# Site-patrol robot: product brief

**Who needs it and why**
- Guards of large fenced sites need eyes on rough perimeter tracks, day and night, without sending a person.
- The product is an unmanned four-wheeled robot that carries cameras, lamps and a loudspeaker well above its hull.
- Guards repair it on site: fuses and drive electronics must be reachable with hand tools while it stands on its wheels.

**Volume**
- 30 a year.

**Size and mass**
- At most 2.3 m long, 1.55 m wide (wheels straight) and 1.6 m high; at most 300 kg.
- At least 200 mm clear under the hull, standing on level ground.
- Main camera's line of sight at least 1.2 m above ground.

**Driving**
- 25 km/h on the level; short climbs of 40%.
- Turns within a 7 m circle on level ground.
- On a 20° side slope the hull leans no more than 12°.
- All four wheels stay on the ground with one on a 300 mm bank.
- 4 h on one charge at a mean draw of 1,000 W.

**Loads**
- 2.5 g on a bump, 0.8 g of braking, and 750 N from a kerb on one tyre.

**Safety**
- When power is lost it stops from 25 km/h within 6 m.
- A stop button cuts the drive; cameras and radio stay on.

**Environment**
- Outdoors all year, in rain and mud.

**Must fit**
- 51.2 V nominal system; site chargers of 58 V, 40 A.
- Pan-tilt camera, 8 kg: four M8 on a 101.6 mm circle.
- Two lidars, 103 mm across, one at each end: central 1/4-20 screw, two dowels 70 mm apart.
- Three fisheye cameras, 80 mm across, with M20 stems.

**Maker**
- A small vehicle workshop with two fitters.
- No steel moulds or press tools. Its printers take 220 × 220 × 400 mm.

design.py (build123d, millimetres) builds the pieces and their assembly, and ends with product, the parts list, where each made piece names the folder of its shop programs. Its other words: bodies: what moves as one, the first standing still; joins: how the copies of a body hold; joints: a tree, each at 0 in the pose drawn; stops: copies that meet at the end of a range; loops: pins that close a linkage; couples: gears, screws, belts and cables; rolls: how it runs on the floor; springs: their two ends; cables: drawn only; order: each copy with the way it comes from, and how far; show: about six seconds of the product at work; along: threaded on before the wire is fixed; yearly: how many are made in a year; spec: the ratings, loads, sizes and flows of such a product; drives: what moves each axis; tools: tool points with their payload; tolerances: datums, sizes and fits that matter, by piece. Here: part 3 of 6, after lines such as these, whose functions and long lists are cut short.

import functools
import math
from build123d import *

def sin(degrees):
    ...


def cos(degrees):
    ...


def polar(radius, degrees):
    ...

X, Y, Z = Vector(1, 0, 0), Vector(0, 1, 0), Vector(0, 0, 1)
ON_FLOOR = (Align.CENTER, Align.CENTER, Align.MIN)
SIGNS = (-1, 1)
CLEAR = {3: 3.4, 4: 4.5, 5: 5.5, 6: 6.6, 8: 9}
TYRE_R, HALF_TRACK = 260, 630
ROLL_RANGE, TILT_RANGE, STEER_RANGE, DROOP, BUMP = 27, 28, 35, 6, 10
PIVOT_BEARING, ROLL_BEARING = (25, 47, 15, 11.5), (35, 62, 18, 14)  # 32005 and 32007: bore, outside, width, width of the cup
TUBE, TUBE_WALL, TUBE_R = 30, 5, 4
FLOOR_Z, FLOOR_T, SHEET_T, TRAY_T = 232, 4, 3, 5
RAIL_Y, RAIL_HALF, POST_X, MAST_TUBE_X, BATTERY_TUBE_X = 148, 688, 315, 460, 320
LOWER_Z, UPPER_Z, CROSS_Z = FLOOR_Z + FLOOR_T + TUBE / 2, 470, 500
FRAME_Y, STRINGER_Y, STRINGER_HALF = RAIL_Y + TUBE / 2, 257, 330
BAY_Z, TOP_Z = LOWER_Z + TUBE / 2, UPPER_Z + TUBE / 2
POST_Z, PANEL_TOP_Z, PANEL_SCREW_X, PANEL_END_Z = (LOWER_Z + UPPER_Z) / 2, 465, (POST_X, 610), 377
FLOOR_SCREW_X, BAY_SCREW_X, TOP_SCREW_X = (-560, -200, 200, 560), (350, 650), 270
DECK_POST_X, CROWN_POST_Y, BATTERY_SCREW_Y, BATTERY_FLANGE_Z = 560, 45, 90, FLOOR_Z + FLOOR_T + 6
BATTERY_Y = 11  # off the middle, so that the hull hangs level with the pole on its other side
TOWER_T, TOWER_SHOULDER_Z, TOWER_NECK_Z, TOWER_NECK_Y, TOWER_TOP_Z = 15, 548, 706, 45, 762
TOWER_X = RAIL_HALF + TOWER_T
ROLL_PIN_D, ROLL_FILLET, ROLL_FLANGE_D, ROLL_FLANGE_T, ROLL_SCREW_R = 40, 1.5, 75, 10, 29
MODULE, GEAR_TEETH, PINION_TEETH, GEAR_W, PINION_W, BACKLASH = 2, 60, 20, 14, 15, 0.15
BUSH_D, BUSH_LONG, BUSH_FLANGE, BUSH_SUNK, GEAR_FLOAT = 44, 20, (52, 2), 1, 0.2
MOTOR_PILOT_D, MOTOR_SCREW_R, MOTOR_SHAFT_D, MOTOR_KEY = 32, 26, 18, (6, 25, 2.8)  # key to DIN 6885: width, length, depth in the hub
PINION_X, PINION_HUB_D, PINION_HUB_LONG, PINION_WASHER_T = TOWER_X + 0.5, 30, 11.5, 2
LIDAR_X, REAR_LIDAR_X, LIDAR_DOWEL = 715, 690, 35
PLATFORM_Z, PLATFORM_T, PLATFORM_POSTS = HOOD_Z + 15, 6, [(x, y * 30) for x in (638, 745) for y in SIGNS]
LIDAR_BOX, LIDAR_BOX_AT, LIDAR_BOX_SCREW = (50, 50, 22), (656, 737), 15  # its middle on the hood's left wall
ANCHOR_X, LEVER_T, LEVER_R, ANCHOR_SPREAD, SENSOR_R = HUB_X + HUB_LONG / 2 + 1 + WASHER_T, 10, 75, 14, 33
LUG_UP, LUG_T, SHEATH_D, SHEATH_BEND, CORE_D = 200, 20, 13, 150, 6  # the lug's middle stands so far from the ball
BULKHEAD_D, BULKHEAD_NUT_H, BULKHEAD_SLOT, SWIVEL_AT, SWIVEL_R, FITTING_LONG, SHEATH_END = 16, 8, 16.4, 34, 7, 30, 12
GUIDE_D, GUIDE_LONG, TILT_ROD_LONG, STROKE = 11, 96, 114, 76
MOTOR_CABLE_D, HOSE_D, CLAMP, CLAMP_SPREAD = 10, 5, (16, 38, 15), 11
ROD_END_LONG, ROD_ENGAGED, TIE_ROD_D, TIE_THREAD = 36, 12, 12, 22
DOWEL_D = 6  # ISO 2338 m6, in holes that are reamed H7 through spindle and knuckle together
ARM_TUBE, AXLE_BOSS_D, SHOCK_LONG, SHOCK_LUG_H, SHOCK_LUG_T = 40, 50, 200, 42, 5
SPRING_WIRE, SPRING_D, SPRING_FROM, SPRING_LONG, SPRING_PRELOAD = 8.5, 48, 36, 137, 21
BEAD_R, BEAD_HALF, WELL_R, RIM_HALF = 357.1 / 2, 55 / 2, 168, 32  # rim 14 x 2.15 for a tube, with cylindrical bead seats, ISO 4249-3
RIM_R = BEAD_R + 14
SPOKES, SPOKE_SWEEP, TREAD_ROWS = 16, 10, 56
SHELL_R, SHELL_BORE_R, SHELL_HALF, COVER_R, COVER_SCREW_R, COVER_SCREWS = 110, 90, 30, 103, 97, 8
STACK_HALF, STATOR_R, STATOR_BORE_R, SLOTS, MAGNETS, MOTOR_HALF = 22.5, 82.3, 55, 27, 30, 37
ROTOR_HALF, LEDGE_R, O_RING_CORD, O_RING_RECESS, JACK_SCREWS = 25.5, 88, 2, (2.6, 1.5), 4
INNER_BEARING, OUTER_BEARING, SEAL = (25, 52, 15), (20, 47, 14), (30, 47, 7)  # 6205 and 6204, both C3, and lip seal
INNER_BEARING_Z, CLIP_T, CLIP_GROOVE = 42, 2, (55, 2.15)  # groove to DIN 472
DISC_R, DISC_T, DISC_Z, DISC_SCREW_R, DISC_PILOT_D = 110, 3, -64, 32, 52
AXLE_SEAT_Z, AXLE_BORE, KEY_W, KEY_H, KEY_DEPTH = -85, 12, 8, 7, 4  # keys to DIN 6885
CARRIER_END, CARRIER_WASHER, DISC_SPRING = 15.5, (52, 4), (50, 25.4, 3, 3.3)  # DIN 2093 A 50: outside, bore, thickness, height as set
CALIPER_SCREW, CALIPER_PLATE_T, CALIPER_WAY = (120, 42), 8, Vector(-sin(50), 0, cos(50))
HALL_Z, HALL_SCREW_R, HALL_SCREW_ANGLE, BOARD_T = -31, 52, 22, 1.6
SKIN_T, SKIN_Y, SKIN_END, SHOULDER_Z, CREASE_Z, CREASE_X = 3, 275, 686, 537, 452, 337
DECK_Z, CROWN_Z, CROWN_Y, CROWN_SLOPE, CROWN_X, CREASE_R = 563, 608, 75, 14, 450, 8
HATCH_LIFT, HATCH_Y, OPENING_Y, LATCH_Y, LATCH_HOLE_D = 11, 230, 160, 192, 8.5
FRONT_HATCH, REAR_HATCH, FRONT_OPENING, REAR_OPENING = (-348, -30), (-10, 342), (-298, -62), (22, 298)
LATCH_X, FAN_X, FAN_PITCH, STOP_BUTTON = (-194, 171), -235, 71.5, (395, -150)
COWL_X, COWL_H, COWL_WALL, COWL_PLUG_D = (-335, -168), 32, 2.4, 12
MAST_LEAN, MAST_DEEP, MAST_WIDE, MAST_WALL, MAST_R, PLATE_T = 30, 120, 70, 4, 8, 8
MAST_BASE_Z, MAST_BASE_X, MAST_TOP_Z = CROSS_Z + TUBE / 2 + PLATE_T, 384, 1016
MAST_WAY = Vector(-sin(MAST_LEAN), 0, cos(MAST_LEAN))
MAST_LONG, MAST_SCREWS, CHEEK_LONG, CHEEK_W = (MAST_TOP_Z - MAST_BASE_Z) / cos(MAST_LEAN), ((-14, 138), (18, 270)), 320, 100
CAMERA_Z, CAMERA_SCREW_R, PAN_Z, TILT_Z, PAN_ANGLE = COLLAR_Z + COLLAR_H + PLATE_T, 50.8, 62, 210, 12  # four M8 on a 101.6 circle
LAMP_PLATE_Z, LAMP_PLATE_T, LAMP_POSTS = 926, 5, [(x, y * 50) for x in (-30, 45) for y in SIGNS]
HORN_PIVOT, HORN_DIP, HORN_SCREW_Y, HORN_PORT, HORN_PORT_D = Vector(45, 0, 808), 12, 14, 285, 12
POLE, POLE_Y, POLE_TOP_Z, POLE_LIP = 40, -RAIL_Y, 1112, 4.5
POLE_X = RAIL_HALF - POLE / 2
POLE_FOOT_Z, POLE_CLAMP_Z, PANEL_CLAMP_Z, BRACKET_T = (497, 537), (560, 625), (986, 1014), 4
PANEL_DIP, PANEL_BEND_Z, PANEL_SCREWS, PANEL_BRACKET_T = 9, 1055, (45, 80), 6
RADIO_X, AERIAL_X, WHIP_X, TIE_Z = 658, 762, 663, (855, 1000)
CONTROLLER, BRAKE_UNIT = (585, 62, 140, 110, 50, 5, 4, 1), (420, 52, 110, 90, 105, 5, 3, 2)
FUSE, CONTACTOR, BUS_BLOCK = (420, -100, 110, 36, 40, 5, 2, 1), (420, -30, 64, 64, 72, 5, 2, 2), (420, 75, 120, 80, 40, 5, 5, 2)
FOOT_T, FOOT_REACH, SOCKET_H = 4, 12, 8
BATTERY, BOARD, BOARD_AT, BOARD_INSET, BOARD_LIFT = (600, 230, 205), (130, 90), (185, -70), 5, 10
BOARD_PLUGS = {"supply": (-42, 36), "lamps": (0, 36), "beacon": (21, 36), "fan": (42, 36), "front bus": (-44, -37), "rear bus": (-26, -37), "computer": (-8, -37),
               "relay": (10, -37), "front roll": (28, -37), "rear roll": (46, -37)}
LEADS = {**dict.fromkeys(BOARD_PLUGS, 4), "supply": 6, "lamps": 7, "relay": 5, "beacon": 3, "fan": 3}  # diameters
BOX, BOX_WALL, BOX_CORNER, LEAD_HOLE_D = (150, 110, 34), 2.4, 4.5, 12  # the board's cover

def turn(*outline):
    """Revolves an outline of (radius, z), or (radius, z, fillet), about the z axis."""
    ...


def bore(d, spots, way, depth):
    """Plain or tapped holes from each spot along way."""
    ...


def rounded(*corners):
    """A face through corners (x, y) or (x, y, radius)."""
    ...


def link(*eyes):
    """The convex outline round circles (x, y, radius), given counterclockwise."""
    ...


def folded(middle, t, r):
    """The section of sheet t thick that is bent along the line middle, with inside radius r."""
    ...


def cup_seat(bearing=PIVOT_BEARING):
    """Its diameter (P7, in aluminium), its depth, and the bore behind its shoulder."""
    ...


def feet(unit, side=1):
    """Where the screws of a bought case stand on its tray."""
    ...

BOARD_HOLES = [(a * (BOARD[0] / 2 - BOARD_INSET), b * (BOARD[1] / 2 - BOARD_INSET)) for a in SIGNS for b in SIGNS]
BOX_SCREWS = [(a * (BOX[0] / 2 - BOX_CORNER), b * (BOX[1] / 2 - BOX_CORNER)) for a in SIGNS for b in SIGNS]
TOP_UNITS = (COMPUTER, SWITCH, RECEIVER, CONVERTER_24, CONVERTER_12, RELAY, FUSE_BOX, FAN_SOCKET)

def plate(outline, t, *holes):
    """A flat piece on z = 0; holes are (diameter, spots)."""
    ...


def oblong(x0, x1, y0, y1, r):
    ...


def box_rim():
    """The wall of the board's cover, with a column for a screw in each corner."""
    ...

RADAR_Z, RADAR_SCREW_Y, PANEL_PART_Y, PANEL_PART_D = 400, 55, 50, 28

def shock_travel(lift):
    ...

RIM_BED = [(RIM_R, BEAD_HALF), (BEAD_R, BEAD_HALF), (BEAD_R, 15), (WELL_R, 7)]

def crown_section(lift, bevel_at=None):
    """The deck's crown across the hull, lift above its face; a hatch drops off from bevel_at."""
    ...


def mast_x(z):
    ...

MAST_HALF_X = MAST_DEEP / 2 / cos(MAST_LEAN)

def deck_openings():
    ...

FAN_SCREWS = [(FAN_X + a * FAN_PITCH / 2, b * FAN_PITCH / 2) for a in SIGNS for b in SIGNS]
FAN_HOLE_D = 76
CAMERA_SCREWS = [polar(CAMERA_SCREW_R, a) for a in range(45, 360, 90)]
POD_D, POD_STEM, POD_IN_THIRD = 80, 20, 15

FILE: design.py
def make_pole_bracket():
    t, side, bend_x = BRACKET_T, POLE_Y - POLE / 2 - BRACKET_T / 2, TOWER_X - BRACKET_T
    with BuildPart() as bracket:
        with BuildSketch(Plane.XY.offset(POLE_FOOT_Z[0] - 10)):
            add(folded([(TOWER_X + t / 2, POLE_Y + 12), (TOWER_X + t / 2, side), (bend_x - 2 * t, side)], t, t))
        extrude(amount=TOWER_SHOULDER_Z - POLE_FOOT_Z[0] + 10)
        with BuildSketch(Plane.XZ.offset(-side)):  # the leaf on the pole clears the shell below and the tie rod behind
            left, right, top = POLE_X - POLE / 2, bend_x - 2 * t, POLE_CLAMP_Z[1] + 14
            add(rounded((right, POLE_FOOT_Z[0] - 10), (right, top, 5), (left, top, 5), (left, SHOULDER_Z, 5)))
        extrude(amount=t / 2, both=True)
        bore(CLEAR[8], [(TOWER_X, POLE_Y, z) for z in POLE_FOOT_Z], X, t)
        bore(CLEAR[6], [(POLE_X, side - t, z) for z in POLE_CLAMP_Z], Y, 2 * t)
    return bracket.part


PANEL_WAY, PANEL_UP = Vector(cos(PANEL_DIP), 0, -sin(PANEL_DIP)), Vector(sin(PANEL_DIP), 0, cos(PANEL_DIP))
PANEL_ROOT = Vector(RAIL_HALF + PANEL_BRACKET_T / 2, POLE_Y, PANEL_BEND_Z)


def make_panel_bracket():
    t, tip = PANEL_BRACKET_T, PANEL_ROOT + PANEL_WAY * (PANEL_SCREWS[1] + 12)
    with BuildPart() as bracket:
        with BuildSketch(Plane.XZ.offset(-POLE_Y)):
            add(folded([(PANEL_ROOT.X, PANEL_CLAMP_Z[0] - 12), (PANEL_ROOT.X, PANEL_ROOT.Z), (tip.X, tip.Z)], t, 10))
        extrude(amount=POLE / 2, both=True)
        bore(CLEAR[6], [(RAIL_HALF, POLE_Y, z) for z in PANEL_CLAMP_Z], X, t)
        bore(CLEAR[6], [PANEL_ROOT + PANEL_WAY * s + PANEL_UP * t for s in PANEL_SCREWS], -PANEL_UP, 2 * t)
    return bracket.part


RADIO_SCREWS = [(RADIO_X + s * 45, POLE_Y) for s in SIGNS]


def make_pole_cap():
    return plate(oblong(RADIO_X - 58, AERIAL_X + 16, POLE_Y - 36, POLE_Y + 36, 8), BRACKET_T, (CLEAR[8], [(POLE_X, POLE_Y)]), (CLEAR[5], RADIO_SCREWS), (12, [(AERIAL_X, POLE_Y)]))


# ================================================================ bought parts, modelled simply

CAP_HEAD, BUTTON_HEAD = {3: 5.5, 4: 7, 5: 8.5, 6: 10, 8: 13}, {5: (9.5, 2.75), 6: (10.5, 3.3), 6.35: (11, 3.4), 8: (14, 4.4)}
HEX_KEY = {3: 2.5, 4: 3, 5: 4, 6: 5, 8: 6}


def hexagon(across, z, high, mode=Mode.ADD):
    with BuildSketch(Plane.XY.offset(z)) as section:
        RegularPolygon(across / 2, 6, major_radius=False)
    extrude(section.sketch, high, mode=mode)


def shank(d, long):
    return [(0, -long), (0.38 * d, -long), (d / 2, 0.12 * d - long), (d / 2, 0)]


@functools.cache
def cap_screw(d, long):
    r = CAP_HEAD[d] / 2
    with BuildPart() as screw:
        turn(*shank(d, long), (r, 0), (r, 0.9 * d), (r - 0.1 * d, d), (0, d))
        hexagon(HEX_KEY[d], 0.45 * d, d, Mode.SUBTRACT)
    return screw.part


@functools.cache
def button_screw(d, long):
    across, high = BUTTON_HEAD[d]
    with BuildPart() as screw:
        turn(*shank(d, long), (across / 2, 0), (across / 2, 0.15 * high), (0.42 * across, 0.6 * high), (0.25 * across, high), (0, high))
        hexagon(0.6 * d, 0.35 * high, high, Mode.SUBTRACT)
    return screw.part


def shoulder_screw(long, thread_long, head):
    """z = 0 is the shoulder's end."""
    with BuildPart() as screw:
        turn(*shank(6, thread_long), (3.99, 0), (3.99, long), (6.5, long), (6.5, long + head - 0.5), (6, long + head), (0, long + head))
        hexagon(4, long + head - 3.3, 3.3, Mode.SUBTRACT)
    return screw.part


def make_disc_spring():
    """Drawn as set: 0.8 of its 1.1 mm is used, which gives 12 kN."""
    outside, inside, t, high = DISC_SPRING
    with BuildPart() as disc:
        turn((outside / 2, 0), (outside / 2, t), (inside / 2, high), (inside / 2, high - t))
    return disc.part


def make_fan_screw():
    with BuildPart() as screw:
        turn(*shank(3.9, 38), (3.75, 0), (3.75, 1.6), (2.6, 2.8), (0, 2.8))
    return screw.part


@functools.cache
def nut(d, across, high, collar=0):
    with BuildPart() as piece:
        hexagon(across, 0, high)
        if collar:
            turn((0, high), (0.47 * across, high), (0.4 * across, high + collar), (0, high + collar))
        Cylinder(d / 2, high + collar, align=ON_FLOOR, mode=Mode.SUBTRACT)
    return piece.part


def sleeve(inside, outside, long):
    with BuildPart() as ring:
        turn((inside / 2, 0), (outside / 2, 0), (outside / 2, long), (inside / 2, long))
    return ring.part


def standoff(d, across, long, stud):
    with BuildPart() as post:
        hexagon(across, 0, long)
        turn(*shank(d, stud), (0, 0))
        bore(d, [(0, 0, long)], -Z, min(2.4 * d, long - 2))
    return post.part


def ball_spacer(long):
    with BuildPart() as spacer:
        turn((4.05, 0), (8, 0), (8, 0.25 * long), (5.2, long), (4.05, long))
    return spacer.part


def make_dowel():
    with BuildPart() as dowel:
        Cylinder(DOWEL_D / 2, 20, align=ON_FLOOR)
        chamfer(dowel.edges().filter_by(GeomType.CIRCLE), 0.6)
    return dowel.part


def cup(bearing):
    r, wide = bearing[1] / 2, bearing[3]
    with BuildPart() as ring:
        turn((r - 4.8, 0), (r - 0.6, 0), (r, 0.6), (r, wide), (r - 1.5, wide))
    return ring.part


def cone(bearing):
    """With its rollers and its sealing ring."""
    bore_r, r, long, wide = bearing[0] / 2, bearing[1] / 2, *bearing[2:]
    with BuildPart() as ring:
        turn((bore_r, 0.5), (r - 5.5, 0.5), (r - 4.85 + 3.3 / wide, 1), (r - 1.55, wide), (r - 1.55, wide + 0.1), (r - 0.3, wide + 0.1), (r - 0.3, long - 2), (bore_r + 4.5, long - 1.4),
             (bore_r + 4.5, long), (bore_r + 0.6, long), (bore_r, long - 0.6))
    return ring.part


def inner_ring(size):
    return sleeve(size[0], size[0] + 0.32 * (size[1] - size[0]), size[2])


def outer_ring(size):
    r0, r1, w = size[0] / 2 + 0.16 * (size[1] - size[0]) + 0.03, size[1] / 2, size[2]
    with BuildPart() as ring:
        turn((r0, 0.5), (r1 - 4, 0.5), (r1 - 4, 0), (r1, 0), (r1, w), (r1 - 4, w), (r1 - 4, w - 0.5), (r0, w - 0.5))
    return ring.part


def make_seal():
    r, big, w = SEAL[0] / 2, SEAL[1] / 2 + 0.1, SEAL[2]  # oversize to ISO 6194
    with BuildPart() as seal:
        turn((big - 0.6, 0), (big, 0.7), (big, w), (big - 2.2, w), (big - 2.2, 2), (r + 2.1, 2), (r + 2.4, 6.4), (r + 1.5, 6.6), (r, 5), (r + 1.4, 2), (r, 0.6), (r + 1.5, 0))
    return seal.part


def make_circlip():
    r = CLIP_GROOVE[0] / 2
    with BuildPart() as clip:
        with BuildSketch():
            Circle(r)
            with Locations((0, -1)):
                Circle(r - 3.7, mode=Mode.SUBTRACT)
            with Locations((0, 4.2 - r)):
                Rectangle(19, 4.6)
                Rectangle(8, 12, mode=Mode.SUBTRACT)
        extrude(amount=CLIP_T)
    return clip.part


def o_ring(bore_r, cord=O_RING_CORD):
    with BuildPart() as ring:
        Torus(bore_r + cord / 2, cord / 2)
    return ring.part


def key(long):
    with BuildPart() as piece:
        with BuildSketch():
            SlotOverall(long, KEY_W)
        extrude(amount=KEY_H)
    return piece.part


def make_gear_bush():
    rim, t = BUSH_FLANGE[0] / 2, BUSH_FLANGE[1]
    with BuildPart() as bush:
        turn((ROLL_PIN_D / 2, 0), (rim, 0), (rim, t), (BUSH_D / 2 + 0.04, t), (BUSH_D / 2 + 0.04, BUSH_LONG - 1), (BUSH_D / 2 - 0.5, BUSH_LONG), (ROLL_PIN_D / 2, BUSH_LONG))
    return bush.part


BALL_D, BALL_W = 15.88, 12


def make_rod_end():
    """The ball's bore runs along y, the shank along z."""
    with BuildPart() as body:
        Cylinder(11, 9, rotation=(90, 0, 0))
        turn((0, 7), (4.4, 7), (4.4, 12), (6.25, 17), (6.25, ROD_END_LONG), (0, ROD_END_LONG))
        hexagon(14, ROD_END_LONG - 5, 5)
        bore(8, [(0, 0, ROD_END_LONG)], -Z, 16)
        Sphere(BALL_D / 2 + 0.03, mode=Mode.SUBTRACT)
    return body.part


def make_rod_end_ball():
    with BuildPart() as ball:
        Sphere(BALL_D / 2)
        Box(BALL_D + 1, BALL_D + 1, BALL_W, mode=Mode.INTERSECT)
        Cylinder(4, BALL_W, mode=Mode.SUBTRACT)
    return ball.part


def make_sheath_end():
    """z = 0 is the lug's face toward the sheath."""
    r, bore_r, nut_end, nose = BULKHEAD_D / 2, CORE_D / 2 + 0.5, -LUG_T - BULKHEAD_NUT_H - 2, -SWIVEL_AT - 3
    with BuildPart() as fitting:
        turn((bore_r, nose), (r, nose), (r + 1, nose + 1), (r + 1, nut_end - 1), (r, nut_end), (r, FITTING_LONG), (SHEATH_D / 2 + 0.2, FITTING_LONG), (SHEATH_D / 2 + 0.2, SHEATH_END), (bore_r, SHEATH_END))
        with Locations((0, 0, -SWIVEL_AT)):
            Sphere(SWIVEL_R + 0.03, mode=Mode.SUBTRACT)
    return fitting.part


def make_guide_tube():
    """z runs from its swivel toward the rod end."""
    with BuildPart() as guide:
        Sphere(SWIVEL_R)
        Cylinder(GUIDE_D / 2, GUIDE_LONG, align=ON_FLOOR)
        bore(8.06, [Z * -SWIVEL_R], Z, SWIVEL_R + GUIDE_LONG)
    return guide.part


def make_tilt_rod():
    """z runs from its M8 tip to where the core is swaged in."""
    with BuildPart() as rod:
        turn((0, 0), (3.2, 0), (4, 0.8), (4, TILT_ROD_LONG), (0, TILT_ROD_LONG))
    return rod.part


def make_cable_clamp():
    """Cable and hose run along x."""
    long, _, high = CLAMP
    with BuildPart() as clamp:
        Box(*CLAMP, align=ON_FLOOR)
        fillet(clamp.edges().filter_by(Axis.X).group_by(Axis.Z)[-1], 5)
        for d, s in ((MOTOR_CABLE_D, 1), (HOSE_D, -1)):
            bore(d, [(-long / 2, s * CLAMP_SPREAD, high / 2)], X, long)
        bore(CLEAR[5], [(0, 0, 0)], Z, high)
    return clamp.part


def cable_tie(reach):
    """Drawn tight round the pole, and round what stands out from it by reach; its head lies on the rear."""
    half, wide, t = POLE / 2, 4.8, 1.2
    inside = rounded((-half, -half, 4), (half + reach, -half, 0.01 if reach else 4), (half + reach, half, 0.01 if reach else 4), (-half, half, 4))
    with BuildPart() as tie:
        with BuildSketch():
            add(oblong(-half - t, half + reach + t, -half - t, half + t, t if reach else 4 + t))
            with Locations((half + reach + 3, 8 - half)):
                Rectangle(6, 7)
            add(inside, mode=Mode.SUBTRACT)
        extrude(amount=wide / 2, both=True)
    return tie.part


def make_cowl_plug():
    r, wall = COWL_PLUG_D / 2, COWL_WALL
    with BuildPart() as plug:
        turn((0, -wall - 3), (r - 0.5, -wall - 3), (r + 1, -wall), (r, -wall), (r, 0), (r + 3, 0), (r + 2, 3), (0, 4))
    return plug.part


def gland(d, across, high, cable):
    with BuildPart() as body:
        turn((0, -9), (d / 2, -9), (d / 2, 0), (0.46 * across, 0), (0.46 * across, high - 5), (0.34 * across, high), (0, high))
        hexagon(across, 0, 6)
        hexagon(across, 10, 7)
        Cylinder(cable / 2 + 0.2, 2 * high, mode=Mode.SUBTRACT)
    return body.part


def grommet(hole, wall, inside):
    r, lip = hole / 2, 1 + hole / 10
    with BuildPart() as ring:
        turn((inside / 2, -wall - 3), (r - 0.5, -wall - 3), (r + 1, -wall), (r, -wall), (r, 0), (r + lip, 0), (r + lip, 2), (inside / 2, 2))
    return ring.part


PISTON = (111, 119)

def make_shock_body():
    """z runs from the upper eye toward the lower one."""
    end, top, bottom = PISTON[1] + 18, PISTON[0] + shock_travel(BUMP), PISTON[1] + shock_travel(-DROOP)
    with BuildPart() as body:
        Cylinder(11, 20, rotation=(90, 0, 0))
        turn((0, 7), (8, 7), (9, 29), (SPRING_D / 2, 29), (SPRING_D / 2, SPRING_FROM), (14, SPRING_FROM), (14, end), (5.03, end), (5.03, bottom), (11, bottom), (11, top), (0, top))
        bore(8, [(0, -10, 0)], Y, 20)
    return body.part


def make_shock_rod():
    seat = SPRING_FROM + SPRING_LONG
    with BuildPart() as rod:
        turn((0, PISTON[0]), (10.97, PISTON[0]), (10.97, PISTON[1]), (5, PISTON[1]), (5, seat + 13), (4, seat + 14), (0, seat + 14))
    return rod.part


def make_shock_eye():
    """Screws onto the rod, and seats the spring."""
    seat = SPRING_FROM + SPRING_LONG
    with BuildPart() as eye:
        turn((0, seat), (SPRING_D / 2, seat), (SPRING_D / 2, seat + 5), (9, seat + 5), (8, SHOCK_LONG - 7), (0, SHOCK_LONG - 7))
        with Locations((0, 0, SHOCK_LONG)):
            Cylinder(11, 20, rotation=(90, 0, 0))
        bore(8, [(0, -10, SHOCK_LONG)], Y, 20)
        bore(10, [(0, 0, seat)], Z, 15)
    return eye.part


TYRE_INSIDE = [(BEAD_R, 19), (193, 21), (203, 30), (214, 34), (226, 33), (238, 24), (245, 9)]


def make_tyre():
    crown, deep = 62, 8  # the tread's radius across the tyre, the grooves' depth

    def tread(angle, sunk=0):
        return TYRE_R - crown + (crown - sunk) * cos(angle), (crown - sunk) * sin(angle)

    blocks = [(TYRE_R, 7), tread(7.5, deep - 1), tread(12, deep - 1), tread(13), tread(24), tread(25, deep - 1), tread(29.5, deep - 1), tread(30.5), tread(41)]
    half = blocks + [(234, 38), (224, 39.5), (212, 39), (200, 35), (RIM_R + 1, 29), (RIM_R + 0.5, BEAD_HALF), (BEAD_R, BEAD_HALF), *TYRE_INSIDE]
    with BuildPart() as groove:
        with BuildSketch(Plane.XZ):
            floor = [tread(a, deep) for a in (10, 27)] + [(238, 34), (229, 42)]
            Polygon(*floor, (TYRE_R + 2, 42), (TYRE_R + 2, -42), *[(r, -z) for r, z in floor[::-1]], align=None)
        extrude(amount=4.5, both=True)
    with BuildPart() as tyre:
        turn(*half, *[(r, -z) for r, z in half[::-1]])
        with Locations(Rot(0, 0, 180 / TREAD_ROWS)), PolarLocations(0, TREAD_ROWS):
            add(groove.part, mode=Mode.SUBTRACT)
    return tyre.part


def make_inner_tube():
    """As its air spreads it, between tyre and rim; the valve's stem stands on the x axis."""
    half = RIM_BED[:1:-1] + TYRE_INSIDE
    with BuildPart() as tube:
        with BuildSketch(Plane.XZ):
            skin = Polygon(*[(r, -z) for r, z in half], *half[::-1], align=None)
            offset(skin, -1.2, kind=Kind.INTERSECTION, mode=Mode.SUBTRACT)
        revolve(axis=Axis.Z)
        with Locations(Plane((WELL_R + 0.6, 0, 0), z_dir=-X)):
            Cylinder(3.85, 32, align=ON_FLOOR)
        bore(3, [(WELL_R + 2, 0, 0)], -X, 36)
    return tube.part


PLUG_LONG, PLUG_IN = 24, 10


def make_motor_plug():
    with BuildPart() as plug:
        turn((0, PLUG_IN), (AXLE_BORE / 2 - 0.6, PLUG_IN), (AXLE_BORE / 2 - 0.03, PLUG_IN - 1), (AXLE_BORE / 2 - 0.03, 0), (8.5, 0), (8.5, 6 - PLUG_LONG), (6, -PLUG_LONG), (0, -PLUG_LONG))
    return plug.part


def make_stator_stack():
    with BuildPart() as stack:
        with BuildSketch():
            Circle(STATOR_R)
            with PolarLocations(STATOR_R, SLOTS, 180 / SLOTS):
                Rectangle(8, 2.5, mode=Mode.SUBTRACT)
            Circle(STATOR_R - 2.5, mode=Mode.SUBTRACT)
            Circle(62)
            with PolarLocations(71, SLOTS):
                Rectangle(20, 7)
            Circle(STATOR_BORE_R, mode=Mode.SUBTRACT)
        extrude(amount=STACK_HALF, both=True)
    return stack.part


def make_winding():
    """A coil round each tooth, linked by a ring of jumpers."""
    with BuildPart() as coil:
        with BuildSketch(Plane.YZ.offset(62.2)):
            RectangleRounded(13.6, 2 * STACK_HALF + 11, 5)
            Rectangle(7, 2 * STACK_HALF, mode=Mode.SUBTRACT)
        extrude(amount=16.5)
    with BuildPart() as winding:
        with PolarLocations(0, SLOTS):
            add(coil.part)
        turn((59, -STACK_HALF - 4.5), (64, -STACK_HALF - 4.5), (64, -STACK_HALF - 1), (59, -STACK_HALF - 1))
    return winding.part


def make_magnet_ring():
    with BuildPart() as rotor:
        turn((SHELL_BORE_R - 4, -ROTOR_HALF), (SHELL_BORE_R - 0.03, -ROTOR_HALF), (SHELL_BORE_R - 0.03, ROTOR_HALF - 0.5), (SHELL_BORE_R - 0.5, ROTOR_HALF), (SHELL_BORE_R - 4, ROTOR_HALF))
        with PolarLocations(SHELL_BORE_R - 5, MAGNETS):
            Box(4, 16, 2 * SHELL_HALF - 10)
    return rotor.part


CALIPER_INLET = Vector(CALIPER_SCREW[0] + 22, 0, AXLE_SEAT_Z - 8)


def make_caliper():
    """Its banjo union points inward, away from the tyre."""
    x, y = CALIPER_SCREW
    with BuildPart() as caliper:
        with BuildSketch(Plane.XY.offset(AXLE_SEAT_Z)):
            add(link((x, y, 10), (100, 20, 16), (100, -20, 16), (x, -y, 10), (x + 4, 0, 12)))
        extrude(amount=39)
        with Locations((0, 0, DISC_Z - DISC_T / 2)):
            Cylinder(DISC_R + 2, DISC_T + 0.6, mode=Mode.SUBTRACT)
        with Locations(Plane((x + 14, 0, DISC_Z - 12), z_dir=X)):
            Cylinder(7, 14, align=ON_FLOOR)
        with Locations(CALIPER_INLET):
            Cylinder(4, DISC_Z - 12 - CALIPER_INLET.Z, align=ON_FLOOR)
        bore(8, [(x, s * y, AXLE_SEAT_Z) for s in SIGNS], Z, 16)
    return caliper.part


STEER_MOTOR_LONG = 150


def make_steering_motor():
    with BuildPart() as motor:
        turn((0, -STEER_MOTOR_LONG), (26, -STEER_MOTOR_LONG), (29, 3 - STEER_MOTOR_LONG), (29, -120), (30, -120), (30, -68), (31, -68), (31, 0), (MOTOR_PILOT_D / 2 - 0.02, 0), (MOTOR_PILOT_D / 2 - 0.02, 3), (11.03, 3), (11.03, -20), (0, -20))
        bore(5, [polar(MOTOR_SCREW_R, a) for a in range(45, 360, 90)], -Z, 10)
    return motor.part


SHAFT_END = PINION_X + PINION_W - 0.5 - RAIL_HALF


def make_steering_shaft():
    seat, r = PINION_X - PINION_HUB_LONG - RAIL_HALF, MOTOR_SHAFT_D / 2 - 0.005
    with BuildPart() as shaft:
        turn((0, -20), (11, -20), (11, seat), (r, seat), (r, SHAFT_END), (0, SHAFT_END))
        with Locations((r, 0, seat + 0.5)):
            Box(5, MOTOR_KEY[0] - 0.02, MOTOR_KEY[1], align=ON_FLOOR)
        bore(6, [Z * SHAFT_END], -Z, 16)
    return shaft.part


SENSOR_LONG = 30


def make_roll_sensor():
    with BuildPart() as sensor:
        turn((0, -LEVER_T - 0.5), (4, -LEVER_T - 0.5), (4, 0), (5, 0), (5, SENSOR_LONG), (0, SENSOR_LONG))
        hexagon(11, 0, 4)
    return sensor.part


LIDAR_R, LIDAR_H, LIDAR_BAND, LIDAR_OUTLET = 51.5, 87, (28, 72), Vector(76, 0, 18)


def make_lidar():
    with BuildPart() as lidar:
        turn((0, 0), (LIDAR_R - 1, 0), (LIDAR_R, 1), (LIDAR_R, LIDAR_BAND[0]), (LIDAR_R - 4, LIDAR_BAND[0]), (LIDAR_R - 4, LIDAR_BAND[1]), (LIDAR_R, LIDAR_BAND[1]), (LIDAR_R, LIDAR_H - 4), (LIDAR_R - 4, LIDAR_H), (0, LIDAR_H))
        with Locations(*[(s * LIDAR_DOWEL, 0, -2.5) for s in SIGNS]):
            Cylinder(2, 2.5, align=ON_FLOOR)
        with Locations(Plane(LIDAR_OUTLET, z_dir=-X)):
            Cylinder(6, LIDAR_OUTLET.X - LIDAR_R + 2, align=ON_FLOOR)
        bore(6.35, [(0, 0, 0)], Z, 10)
    return lidar.part


def make_lidar_box():
    """z = 0 is its back; a groove marks its lid."""
    wide, high, deep = LIDAR_BOX
    with BuildPart() as box:
        Box(wide, high, deep, align=ON_FLOOR)
        fillet(box.edges().filter_by(Axis.Z), 4)
        chamfer(box.edges().group_by(Axis.Z)[-1], 1)
        with BuildSketch(Plane.XY.offset(deep - 6)):
            Rectangle(wide, high)
            RectangleRounded(wide - 1, high - 1, 3.5, mode=Mode.SUBTRACT)
        extrude(amount=0.6, mode=Mode.SUBTRACT)
        bore(5, [(s * LIDAR_BOX_SCREW, 0, 0) for s in SIGNS], Z, 10)
    return box.part


def make_lidar_window():
    return sleeve(2 * LIDAR_R - 8, 2 * LIDAR_R - 1, LIDAR_BAND[1] - LIDAR_BAND[0])


def make_beacon():
    with BuildPart() as beacon:
        turn((0, -PLATFORM_T - 2), (6, -PLATFORM_T - 2), (6, 0), (27, 0), (27, 12), (25, 12), (24, 42), (20, 50), (10, 54), (0, 54))
    return beacon.part


EYE_H = 18


def make_eye_bolt():
    with BuildPart() as eye:
        turn(*shank(6, 13), (10, 0), (10, 3), (5, 6), (0, 6))
        with Locations((0, 0, EYE_H)):
            Torus(13, 3.5, rotation=(90, 0, 0))
    return eye.part


def socket_spot(unit, column, row=0):
    long, wide, _, _, columns, rows = unit[2:]
    return ((column + 0.5) / columns - 0.5) * long, ((row + 0.5) / rows - 0.5) * wide * 0.8


def cased(unit, fins=False):
    """A sealed case with two mounting flanges, and its sockets on top."""
    _, _, long, wide, high, screw, columns, rows = unit
    with BuildPart() as case:
        Box(long, wide, high, align=ON_FLOOR)
        fillet(case.edges().filter_by(Axis.Z), 5)
        if fins:
            with Locations(*[(0, s * y, high) for s in SIGNS for y in range(16, wide // 2 - 3, 8)]):
                Box(long, 4, 20, mode=Mode.SUBTRACT)
        with BuildSketch():
            RectangleRounded(long + 2 * FOOT_REACH, wide, 4)
        extrude(amount=FOOT_T)
        with Locations(*[(*socket_spot(unit, c, r), high) for c in range(columns) for r in range(rows)]):
            Cylinder(8, SOCKET_H, align=ON_FLOOR)
        bore(CLEAR[screw], feet((0, 0, long, wide)), Z, FOOT_T)
    return case.part


def make_brake_unit():
    """Its release screw, on the side toward the bay panel, winds the spring back so that a dead robot can be pushed."""
    wide, high = BRAKE_UNIT[3:5]
    with BuildPart() as unit:
        add(cased(BRAKE_UNIT))
        with BuildSketch(Plane((0, wide / 2, high / 2), z_dir=Y)):
            RegularPolygon(13 / 2, 6, major_radius=False)
        extrude(amount=12)
    return unit.part


BATTERY_POLES, BATTERY_POLE_Z, BATTERY_POLE_LONG = (-95, -44, 5, 80), 160, 4  # plus, pilot, charging, minus


def make_battery():
    (long, wide, high), flange = BATTERY, BATTERY_FLANGE_Z - FLOOR_Z - FLOOR_T
    with BuildPart() as battery:
        Box(long, wide, high, align=ON_FLOOR)
        fillet(battery.edges().filter_by(Axis.Z), 10)
        with Locations((0, 0, flange)):
            Box(2 * BATTERY_TUBE_X + 24, wide - 22, FOOT_T, align=ON_FLOOR)
        with Locations(*[Plane((long / 2, y, BATTERY_POLE_Z), z_dir=X) for y in BATTERY_POLES]):
            Cylinder(12, BATTERY_POLE_LONG, align=ON_FLOOR)
        bore(CLEAR[5], [(a * BATTERY_TUBE_X, b * BATTERY_SCREW_Y, flange) for a in SIGNS for b in SIGNS], Z, FOOT_T)
    return battery.part


def make_isolator():
    with BuildPart() as isolator:
        turn((0, -34), (PANEL_PART_D / 2, -34), (PANEL_PART_D / 2, 0), (22, 0), (20, 6), (0, 6))
        with Locations((0, 0, 6)):
            Box(40, 9, 16, align=ON_FLOOR)
    return isolator.part


def make_charging_socket():
    with BuildPart() as socket:
        turn((0, -34), (PANEL_PART_D / 2, -34), (PANEL_PART_D / 2, 0), (20, 0), (20, 4), (17, 4), (17, 18), (0, 18))
    return socket.part


def make_radar():
    with BuildPart() as radar:
        Box(90, 140, 14, align=ON_FLOOR)
        fillet(radar.edges().filter_by(Axis.Z), 10)
        chamfer(radar.edges().group_by(Axis.Z)[-1], 3)
        turn((0, 0), (8, 0), (8, -16), (0, -16))
        bore(5, [(0, s * RADAR_SCREW_Y, 0) for s in SIGNS], Z, 10)
    return radar.part


def make_stop_button():
    with BuildPart() as button:
        turn((0, -13), (11, -13), (11, 0), (14.7, 0), (14.7, 11), (9, 11), (9, 20), (20, 20), (20, 31), (17, 37), (10, 39), (0, 39))
    return button.part


def make_stop_contacts():
    with BuildPart() as contacts:
        Box(38, 30, 40, align=ON_FLOOR)
        bore(22, [(0, 0, 0)], Z, 11)
    return contacts.part


SEAL_FREE, SEAL_T, RIVET_HEAD_H = 1.2, 1, 1.5  # flat rubber seals, free and squeezed
LATCH_SHOULDER, LATCH_STUD = HATCH_LIFT + SEAL_T - RIVET_HEAD_H, HATCH_LIFT + SEAL_T + 14


def make_latch():
    """Its shoulder seats on the rivet nut when the gasket is squeezed by a third."""
    with BuildPart() as latch:
        turn(*shank(6, LATCH_STUD)[:3], (3, -LATCH_SHOULDER), (4, -LATCH_SHOULDER), (4, 0), (24, 0), (24, 2), (20, 4), (9, 5), (8, 13), (0, 14))
        with BuildSketch(Plane.XZ):
            add(rounded((-6, 6), (6, 6), (31, 9, 4), (29, 24, 7), (0, 14, 8), (-29, 24, 7), (-31, 9, 4)))
        extrude(amount=2, both=True)
    return latch.part


def make_rivet_nut():
    with BuildPart() as rivet:
        turn((3, -14), (4.5, -14), (4.5, 0), (6.5, 0), (6.5, RIVET_HEAD_H), (3.2, RIVET_HEAD_H), (3.2, -7.5), (3, -7.5))
    return rivet.part


def gasket(span, opening):
    """A strip round the opening, inside the latches and screws; drawn squeezed."""
    wide = 10
    with BuildPart() as foam:
        extrude(Plane.YZ * (crown_section(HATCH_LIFT - SKIN_T) - crown_section(0)), SKIN_END, both=True)
        extrude(oblong(span[0] - wide, span[1] + wide, -OPENING_Y - wide, OPENING_Y + wide, 20 + wide), 2 * CROWN_Z, dir=Z, mode=Mode.INTERSECT)
        extrude(opening, 2 * CROWN_Z, dir=Z, mode=Mode.SUBTRACT)
        extrude(oblong(-SKIN_END, SKIN_END, -SKIN_Y, SKIN_Y, 5), SHOULDER_Z, dir=Z, mode=Mode.SUBTRACT)
    return foam.part


def make_front_gasket():
    return gasket(FRONT_OPENING, deck_openings()[0])


def make_rear_gasket():
    return gasket(REAR_OPENING, deck_openings()[1])


def mast_seal(x0, x1, top):
    """A foam fork under the shell, which wipes the mast."""
    with BuildPart() as foam:
        extrude(Pos(0, 0, top) * oblong(x0, x1, -MAST_WIDE / 2 - 15, MAST_WIDE / 2 + 15, 4), -5)
        with BuildSketch(Plane((MAST_BASE_X, 0, MAST_BASE_Z), Y.cross(MAST_WAY), MAST_WAY)) as mast:
            RectangleRounded(MAST_DEEP, MAST_WIDE, MAST_R)
        extrude(mast.sketch, MAST_LONG, mode=Mode.SUBTRACT)
    return foam.part


def make_hatch_seal():
    return mast_seal(mast_x(CROWN_Z) - MAST_HALF_X - 24, REAR_OPENING[1] - 1, CROWN_Z + HATCH_LIFT - SKIN_T)


def make_deck_seal():
    return mast_seal(REAR_OPENING[1] + 1, mast_x(CROWN_Z) + MAST_HALF_X + 24, CROWN_Z - SKIN_T)


def make_cover_gasket():
    with BuildPart() as rubber:
        extrude(box_rim(), SEAL_FREE)
    return rubber.part


FAN_H = 25


def make_fan():
    with BuildPart() as fan:
        Box(80, 80, FAN_H, align=ON_FLOOR)
        fillet(fan.edges().filter_by(Axis.Z), 4)
        Cylinder(FAN_HOLE_D / 2, FAN_H, align=ON_FLOOR, mode=Mode.SUBTRACT)
        Cylinder(17, FAN_H - 2, align=ON_FLOOR)
        with PolarLocations(0, 2, 45, 180):
            Box(80, 4, 3, align=ON_FLOOR)
        with PolarLocations(26, 7), Locations((0, 0, 13)):
            Box(21, 16, 1.5, rotation=(40, 0, 0))
        bore(4.3, [(x - FAN_X, y) for x, y in FAN_SCREWS], Z, FAN_H)
    return fan.part


CAMERA_R, COLUMN_HALF, POD_HALF = 82, 52, (84, 46, 54)


def make_camera_base():
    with BuildPart() as base:
        turn((0, 0), (CAMERA_R, 0), (CAMERA_R, PAN_Z - 2), (CAMERA_R - 2, PAN_Z), (40, PAN_Z), (40, PAN_Z + 12), (46, PAN_Z + 12), (46, PAN_Z + 18), (0, PAN_Z + 18))
        bore(8, CAMERA_SCREWS, Z, 16)
    return base.part


def make_camera_column():
    """It looks along x."""
    with BuildPart() as column:
        with BuildSketch(Plane.XZ):
            with Locations((0, TILT_Z)):
                Circle(CAMERA_R + 2)
            Polygon((-66, PAN_Z + 5), (66, PAN_Z + 5), (CAMERA_R, TILT_Z - 18), (-CAMERA_R, TILT_Z - 18), align=None)
        extrude(amount=COLUMN_HALF, both=True)
        fillet([e for e in column.edges() if abs(e.center().Y) > COLUMN_HALF - 1 and e.center().Z > PAN_Z + 6], 20)
        turn((0, PAN_Z + 0.05), (CAMERA_R - 2, PAN_Z + 0.05), (CAMERA_R, PAN_Z + 2), (CAMERA_R, PAN_Z + 26), (CAMERA_R - 8, PAN_Z + 36), (50, PAN_Z + 46), (0, PAN_Z + 46))
        with Locations((0, 0, PAN_Z)):
            Cylinder(40.03, 12, align=ON_FLOOR, mode=Mode.SUBTRACT)
        with Locations((0, 0, PAN_Z + 11.95)):
            Cylinder(46.2, 6.3, align=ON_FLOOR, mode=Mode.SUBTRACT)
        bore(50.06, [(0, -COLUMN_HALF, TILT_Z)], Y, 2 * COLUMN_HALF)
    return column.part


POD_MIDDLE = COLUMN_HALF + 2 + POD_HALF[1]


def make_camera_head():
    """Daylight and thermal pod on one shaft, each under a sun visor."""
    long, wide, high = POD_HALF
    with BuildPart() as pod:
        with BuildSketch(Plane.YZ.offset(-long)):
            RectangleRounded(2 * wide, 2 * high, 30)
        extrude(amount=2 * long - 8)
        fillet(pod.edges().group_by(Axis.X)[0], 22)
        with BuildSketch(Plane.YZ.offset(long - 8)):
            RectangleRounded(2 * wide, 2 * high, 30)
            RectangleRounded(2 * wide - 6, 2 * high - 6, 27, mode=Mode.SUBTRACT)
        extrude(amount=24)
        split(bisect_by=Plane((long + 16, 0, high - 8), z_dir=(1, 0, -0.2)), keep=Keep.BOTTOM)
        with BuildSketch(Plane.YZ.offset(long - 18)):  # the seam of the window's bezel
            Rectangle(3 * wide, 3 * high)
            RectangleRounded(2 * wide - 2, 2 * high - 2, 29, mode=Mode.SUBTRACT)
        extrude(amount=1.5, mode=Mode.SUBTRACT)
    with BuildPart() as head:
        Cylinder(25, 2 * POD_MIDDLE, rotation=(90, 0, 0))
        with Locations(*[(0, s * POD_MIDDLE, 0) for s in SIGNS]):
            add(pod.part)
        with Locations(*[(0, s * (COLUMN_HALF + 2.05), 0) for s in SIGNS]):
            Cylinder(30, 4, rotation=(90, 0, 0))
    return head.part


def make_camera_window():
    return plate(oblong(-36, 36, -31, 31, 14), 2)


def make_fisheye():
    with BuildPart() as pod:
        turn((0, -16), (POD_STEM / 2, -16), (POD_STEM / 2, 0), (POD_D / 2, 0), (POD_D / 2, 20), (34, 29), (27, 32.5), (26.5, 31.5), (25.5, 32), (25.5, 33.5), (12, 36), (12, 38), (0, 38))
    return pod.part


def make_fisheye_lens():
    with BuildPart() as lens:
        turn((0, 0), (11, 0), (9.5, 4), (5.5, 7), (0, 8))
    return lens.part


LAMP, LAMP_NECK, LAMP_GLASS = (54, 66, 64), 10, (38, 54)


def make_lamp():
    """It hangs from z = 0 and shines along x."""
    deep, wide, high = LAMP
    with BuildPart() as lamp:
        with Locations((0, 0, -LAMP_NECK - high / 2)):
            Box(deep, wide, high)
        fillet(lamp.edges().filter_by(Axis.X), 6)
        with Locations(*[(-deep / 2, y, -LAMP_NECK - high / 2) for y in range(-21, 22, 14)]):
            Box(24, 6, high, mode=Mode.SUBTRACT)
        with Locations((deep / 2, 0, -LAMP_NECK - high / 2)):
            Box(4, *LAMP_GLASS, mode=Mode.SUBTRACT)
        middle = Vector(0, 0, -LAMP_NECK - high / 2)
        with Locations(*[Plane(middle + Vector(deep / 2, s * (wide / 2 - 7), z), z_dir=X) for s in SIGNS for z in (-20, 0, 20)], *[Plane(middle + Y * (s * wide / 2), z_dir=Y * s) for s in SIGNS]):
            Cone(3, 2, 1, align=ON_FLOOR)  # screw heads
        turn((0, 0), (10, 0), (10, -LAMP_NECK), (0, -LAMP_NECK))
        bore(6, [(0, 0, 0)], -Z, 14)
    return lamp.part


def make_lamp_lens():
    deep, _, high = LAMP
    with BuildPart() as lens:
        with Locations((deep / 2 - 1, 0, -LAMP_NECK - high / 2)):
            Box(2, *LAMP_GLASS)
        with Locations(*[Plane((deep / 2, a * 9, b * 17.5 - LAMP_NECK - high / 2), z_dir=X) for a in SIGNS for b in (-1, 0, 1)]):
            Cone(8, 4, 2, align=ON_FLOOR)
    return lens.part


JUNCTION_R, JUNCTION_H, JUNCTION_STEM = 20, 20, 14


def make_lamp_junction():
    with BuildPart() as junction:
        turn(*shank(20, JUNCTION_STEM), (JUNCTION_R, 0), (JUNCTION_R, JUNCTION_H - 2), (JUNCTION_R - 2, JUNCTION_H), (0, JUNCTION_H))
    return junction.part


HORN_HALF, HORN_BACK, STRAP_T = 38, -72, 2
HORN_FLARE = [(28, 39, 37), (70, 47, 43), (122, 60, 49), (153, 73, 52)]  # z, half width, corner radius


def make_horn():
    """A round driver, a seam ring, and a flare that ends in a rounded square."""
    def section(z, half, corner, inset=0):
        return Pos(0, 0, z) * oblong(inset - half, half - inset, inset - half, half - inset, corner - inset)

    with BuildPart() as horn:
        loft([section(*row) for row in HORN_FLARE])
        loft([section(*row, inset=4) for row in HORN_FLARE], mode=Mode.SUBTRACT)
        extrude(section(*HORN_FLARE[-1], inset=-4.5) - section(*HORN_FLARE[-1], inset=4), 7)
        turn((0, HORN_BACK), (22, HORN_BACK), (29, HORN_BACK + 8), (32, -5), (35, 0), (36, 22), (41, 22), (41, 29), (22, 29), (24, 110), (14, 126), (0, 130))
        Cylinder(11, 2 * HORN_HALF, rotation=(90, 0, 0))
        for s in SIGNS:
            bore(6, [(0, s * HORN_HALF, 0)], Y * -s, 12)
    return horn.part


def make_horn_strap():
    top, side = LAMP_PLATE_Z - HORN_PIVOT.Z - STRAP_T / 2, HORN_HALF + STRAP_T / 2
    with BuildPart() as strap:
        with BuildSketch(Plane.YZ):
            add(folded([(side, -14), (side, top), (-side, top), (-side, -14)], STRAP_T, 3))
        extrude(amount=12, both=True)
        bore(CLEAR[6], [(0, -2 * side, 0)], Y, 4 * side)
        bore(CLEAR[5], [(0, s * HORN_SCREW_Y, top - STRAP_T) for s in SIGNS], Z, 2 * STRAP_T)
    return strap.part


def slot_nut(d, nose):
    half = [(nose, 1.2), (nose, 0)] * bool(nose) + [(6.75, 0), (6.75, -4), (4.6, -6.4)]
    with BuildPart() as slider:
        with BuildSketch(Plane.YZ):
            Polygon(*half[::-1], *[(-y, z) for y, z in half], align=None)
        extrude(amount=11, both=True)
        Cylinder(d / 2, 20, mode=Mode.SUBTRACT)
    return slider.part


RADIO, RADIO_FEET = (115, 76, 34), 6
SMA_D, SMA_PITCH, SMA_LONG = 6.35, 25.4 / 36, 6  # SMA socket, 1/4-36


def make_radio():
    with BuildPart() as radio:
        with Locations((0, 0, RADIO_FEET)):
            Box(*RADIO, align=ON_FLOOR)
        fillet(radio.edges().filter_by(Axis.Z), 5)
        with Locations(*[Plane((x, -RADIO[1] / 2, RADIO_FEET + RADIO[2] / 2), z_dir=-Y) for x in (-25, 0, 25)]):
            Cylinder(6, 8, align=ON_FLOOR)
        with Locations(*[(-RADIO[0] / 2, 0, RADIO_FEET + z) for z in range(5, RADIO[2], 6)]):
            Box(6, RADIO[1] - 16, 2.5, mode=Mode.SUBTRACT)
        with Locations((WHIP_X - RADIO_X, 0, RADIO_FEET + RADIO[2])):
            Cylinder(SMA_D / 2, SMA_LONG, align=ON_FLOOR)
        with Locations(*[(x - RADIO_X, 0, 0) for x, _ in RADIO_SCREWS]):
            Cylinder(8, RADIO_FEET, align=ON_FLOOR)
        bore(5, [(x - RADIO_X, 0, 0) for x, _ in RADIO_SCREWS], Z, 10)
    return radio.part


def make_whip():
    with BuildPart() as whip:
        turn((0, 0), (5, 0), (5, 14), (4, 16), (3.5, 69), (2, 71), (0, 71))
        bore(SMA_D, [(0, 0, 0)], Z, SMA_LONG + 1)
    return whip.part


def make_aerial():
    with BuildPart() as aerial:
        turn((0, -BRACKET_T - 4), (6, -BRACKET_T - 4), (6, 0), (10, 0), (10, 8), (8, 10), (8, 54), (5, 58), (0, 58))
    return aerial.part


PANEL = (12, 282, 100, 16)  # from, to, half width, thickness


def make_panel():
    x0, x1, half, t = PANEL
    with BuildPart() as panel:
        extrude(oblong(x0, x1, -half, half, 10), t)
        loft([oblong(98, x1 - 12, 12 - half, half - 12, 8), Pos(0, 0, -24) * oblong(128, 158, -40, 40, 8)])
        bore(6, [(s, 0, 0) for s in PANEL_SCREWS], Z, 12)
    return panel.part


# ================================================================ where each copy stands, in the order of assembly

AT, BODIES, JOINS, KEY_COPY = {}, {"hull": []}, [], {}
ENDS = {"front": (-1, -1), "rear": (1, 1)}  # the front is the rear turned half round
CORNERS = {"front left": (-1, -1), "front right": (-1, 1), "rear left": (1, -1), "rear right": (1, 1)}
ORIGIN = Vector(0, 0, 0)


def mirrored(vector, corner):
    x, y, z = Vector(vector)
    return Vector(corner[0] * x, corner[1] * y, z)


def numbers(vector):
    return [round(v, 4) + 0.0 for v in Vector(vector)]


class Bench:
    """What is put together by itself. Places and ways are given for the rear right, and mirrored to its corner."""

    def __init__(self, name, body="hull", corner=(1, 1), steps=None):
        self.name, self.body, self.corner, self.steps = name, body, corner, [] if steps is None else steps

    def at(self, corner, body=None):
        return Bench(self.name, body or self.body, corner, self.steps)

    def aside(self, name, body=None):
        return Bench(name, body or self.body, self.corner)

    def place(self, piece, at=ORIGIN, z=Z, x=None, body=None):
        z = Vector(z).normalized()
        x = Vector(x if x is not None else X if abs(z.X) < 0.9 else Z)
        at, z, x = (mirrored(v, self.corner) for v in (at, z, x - z * x.dot(z)))
        AT.setdefault(piece, []).append(Plane(at, x_dir=x, z_dir=z).location)
        copy = f"{piece}-{len(AT[piece])}"
        BODIES.setdefault(body or self.body, []).append(copy)
        return copy

    def put(self, copies, *moves):
        """moves lead from the place outward."""
        step, moves = {"put": list(copies)}, [mirrored(move, self.corner) for move in moves]
        if len(moves) == 1:
            step.update({"from": numbers(moves[0].normalized()), "travel": round(moves[0].length)})
        elif moves:
            step["path"] = [numbers(move) for move in moves]
        self.steps.append(step)

    def fit(self, piece, at=ORIGIN, z=Z, x=None, by=(), body=None, **joins):
        copy = self.place(piece, at, z, x, body)
        self.put([copy], *([by] if isinstance(by, Vector) else by))
        for kind, others in joins.items():
            JOINS.extend([copy, other, kind] for other in ([others] if isinstance(others, str) else others))
        return copy

    def screws(self, piece, spots, out, travel=45, body=None):
        """Screws, nuts or studs, which come from the side out."""
        copies = [self.place(piece, spot, out, body=body) for spot in spots]
        self.put(copies, Vector(out).normalized() * travel)
        return copies

    def take(self, group, *moves):
        self.steps.append({"group": group.name, "steps": group.steps})
        self.put(["@" + group.name], *moves)

    def bearings(self, middle, way, long, housing, pin_body, first=("Bearing", PIVOT_BEARING), spacer=None):
        """Two taper roller bearings, from the two ends of their housing."""
        for s, (kind, size) in zip(SIGNS, (first, ("Bearing", PIVOT_BEARING))):
            if spacer and s > 0:
                self.fit(spacer, middle, way, by=way * long, body=pin_body)
            seat = middle + way * (s * (long / 2 - cup_seat(size)[1]))
            rings = [self.place(f"{kind} cup", seat, way * s), self.place(f"{kind} cone", seat, way * s, body=pin_body)]
            self.put(rings, way * (s * 40))
            JOINS.append([rings[0], housing, "press"])

    def rod_end(self, ball_at, bolt, shank_way, ball_body=None):
        return [self.place("Rod end", ball_at, shank_way, bolt.cross(shank_way)), self.place("Rod end ball", ball_at, bolt, body=ball_body)]


def lifted(spots, z):
    return [Vector(x, y, z) for x, y in spots]


def weld_frame(robot):
    lower, upper, cross = {}, {}, {}
    rear = robot.fit("Tower", X * RAIL_HALF)
    for s in SIGNS:
        lower[s] = robot.at((s, s)).fit("Lower rail", (0, RAIL_Y, LOWER_Z), by=Y * 60, weld=rear)
    for s in SIGNS:
        robot.at((s, 1)).fit("Battery tube", (BATTERY_TUBE_X, 0, BATTERY_FLANGE_Z + FOOT_T + TUBE / 2), -Z, Y, by=Z * 60, weld=lower.values())
    posts = {c: robot.at(c).fit("Post", (POST_X, RAIL_Y, POST_Z), Y, Z, by=Z * 60, weld=lower[c[1]]) for c in CORNERS.values()}
    for s in SIGNS:
        upper[s] = robot.at((s, s)).fit("Upper rail", (0, RAIL_Y, UPPER_Z), by=Y * 60, weld=[rear, posts[-1, s], posts[1, s]])
    front = robot.at(ENDS["front"]).fit("Tower", X * RAIL_HALF, by=X * 60, weld=[*lower.values(), *upper.values()])
    for s in SIGNS:
        cross[s] = robot.at((s, s)).fit("Cross tube", (POST_X, 0, CROSS_Z), Z, Y, by=Z * 60, weld=upper.values())
    for end in ENDS.values():
        robot.at(end).fit("Stringer", (0, STRINGER_Y, CROSS_Z), Y, X, by=Y * 60, weld=cross.values())
    tube = robot.fit("Mast tube", (MAST_TUBE_X, 0, CROSS_Z), Z, Y, by=Z * 60, weld=upper.values())
    base = robot.fit("Mast base", Z * (MAST_BASE_Z - PLATE_T), by=Z * 60, weld=[tube, cross[1]])
    for s in SIGNS:
        robot.fit("Mast cheek", (MAST_BASE_X, s * (MAST_WIDE / 2 - MAST_WALL - 0.2 - PLATE_T / 2), MAST_BASE_Z), by=Z * 60, weld=base)
    KEY_COPY.update({"front tower": front, "rear tower": rear})


BAY_TOP, TRAY_TOP = BAY_Z + TRAY_T, TOP_Z + TRAY_T
BOARD_ORIGIN = Vector(*BOARD_AT, TRAY_TOP + BOARD_LIFT)


def fit_unit(tray, piece, unit, z, side=1):
    copy = tray.fit(piece, (unit[0], side * unit[1], z), Z, X * side, by=Z * 60)
    tray.screws(f"Cap screw M{unit[5]}x10", lifted(feet(unit, side), z + FOOT_T), Z)
    return copy

def fit_electrics(robot):
    robot.fit("Battery", (0, BATTERY_Y, FLOOR_Z + FLOOR_T), by=Z * -230)
    robot.screws("Button screw M5x12", [(a * BATTERY_TUBE_X, BATTERY_Y + b * BATTERY_SCREW_Y, BATTERY_FLANGE_Z) for a in SIGNS for b in SIGNS], -Z)
    robot.fit("Floor", Z * FLOOR_Z, by=Z * -60)
    robot.screws("Button screw M5x12", [(x, s * RAIL_Y, FLOOR_Z) for x in FLOOR_SCREW_X for s in SIGNS], -Z)
    bays = {"front": [("Brake unit", BRAKE_UNIT, s) for s in SIGNS], "rear": [("Main fuse", FUSE, 1), ("Contactor", CONTACTOR, 1), ("Bus block", BUS_BLOCK, 1)]}
    for name, end in ENDS.items():
        hull = robot.at(end)
        tray = hull.aside(f"{name} tray")
        tray.fit(f"{name.title()} tray", Z * BAY_Z)
        for s in SIGNS:
            fit_unit(tray, "Motor controller", CONTROLLER, BAY_TOP, s)
        for piece, unit, side in bays[name]:
            fit_unit(tray, piece, unit, BAY_TOP, side)
        hull.take(tray, Z * 5, Y * 400)
        for s in SIGNS:
            hull.put([hull.place("Cap screw M5x12", (x, s * RAIL_Y, BAY_TOP)) for x in BAY_SCREW_X], Z * 30, Y * (s * 100))
    tray = robot.aside("top tray")
    tray.fit("Top tray", Z * TOP_Z)
    for piece, unit in zip(("Computer", "Network switch", "Satellite receiver", "Converter 24 V", "Converter 12 V", "Safety relay", "Fuse box", "Fan socket"), TOP_UNITS):
        fit_unit(tray, piece, unit, TRAY_TOP)
    holes = [BOARD_ORIGIN + Vector(hole) for hole in BOARD_HOLES]
    tray.screws("Standoff M3x10", [hole - Z * BOARD_LIFT for hole in holes], Z)
    tray.fit("Control board", BOARD_ORIGIN, by=Z * 60)
    tray.screws("Cap screw M3x8", [hole + Z * BOARD_T for hole in holes], Z)
    box, rim = tray.aside("board cover"), Vector(*BOARD_AT, TRAY_TOP + SEAL_T)
    box.fit("Cover gasket", rim - Z * SEAL_T, by=Z * -20, glue=box.fit("Board cover", rim))
    for name, spot in BOARD_PLUGS.items():
        box.fit(f"Lead grommet {LEADS[name]}", rim + Vector(*spot, BOX[2]), by=Z * 20)
    tray.take(box, Z * 60)
    for piece, z in (("Screw seal", BOX[2]), ("Cap screw M4x40", BOX[2] + SEAL_T)):
        tray.screws(piece, [rim + Vector(*spot, z) for spot in BOX_SCREWS], Z)
    robot.take(tray, Z * 40, Y * 500)
    robot.screws("Cap screw M5x12", [(a * TOP_SCREW_X, b * RAIL_Y, TRAY_TOP) for a in SIGNS for b in SIGNS], Z)
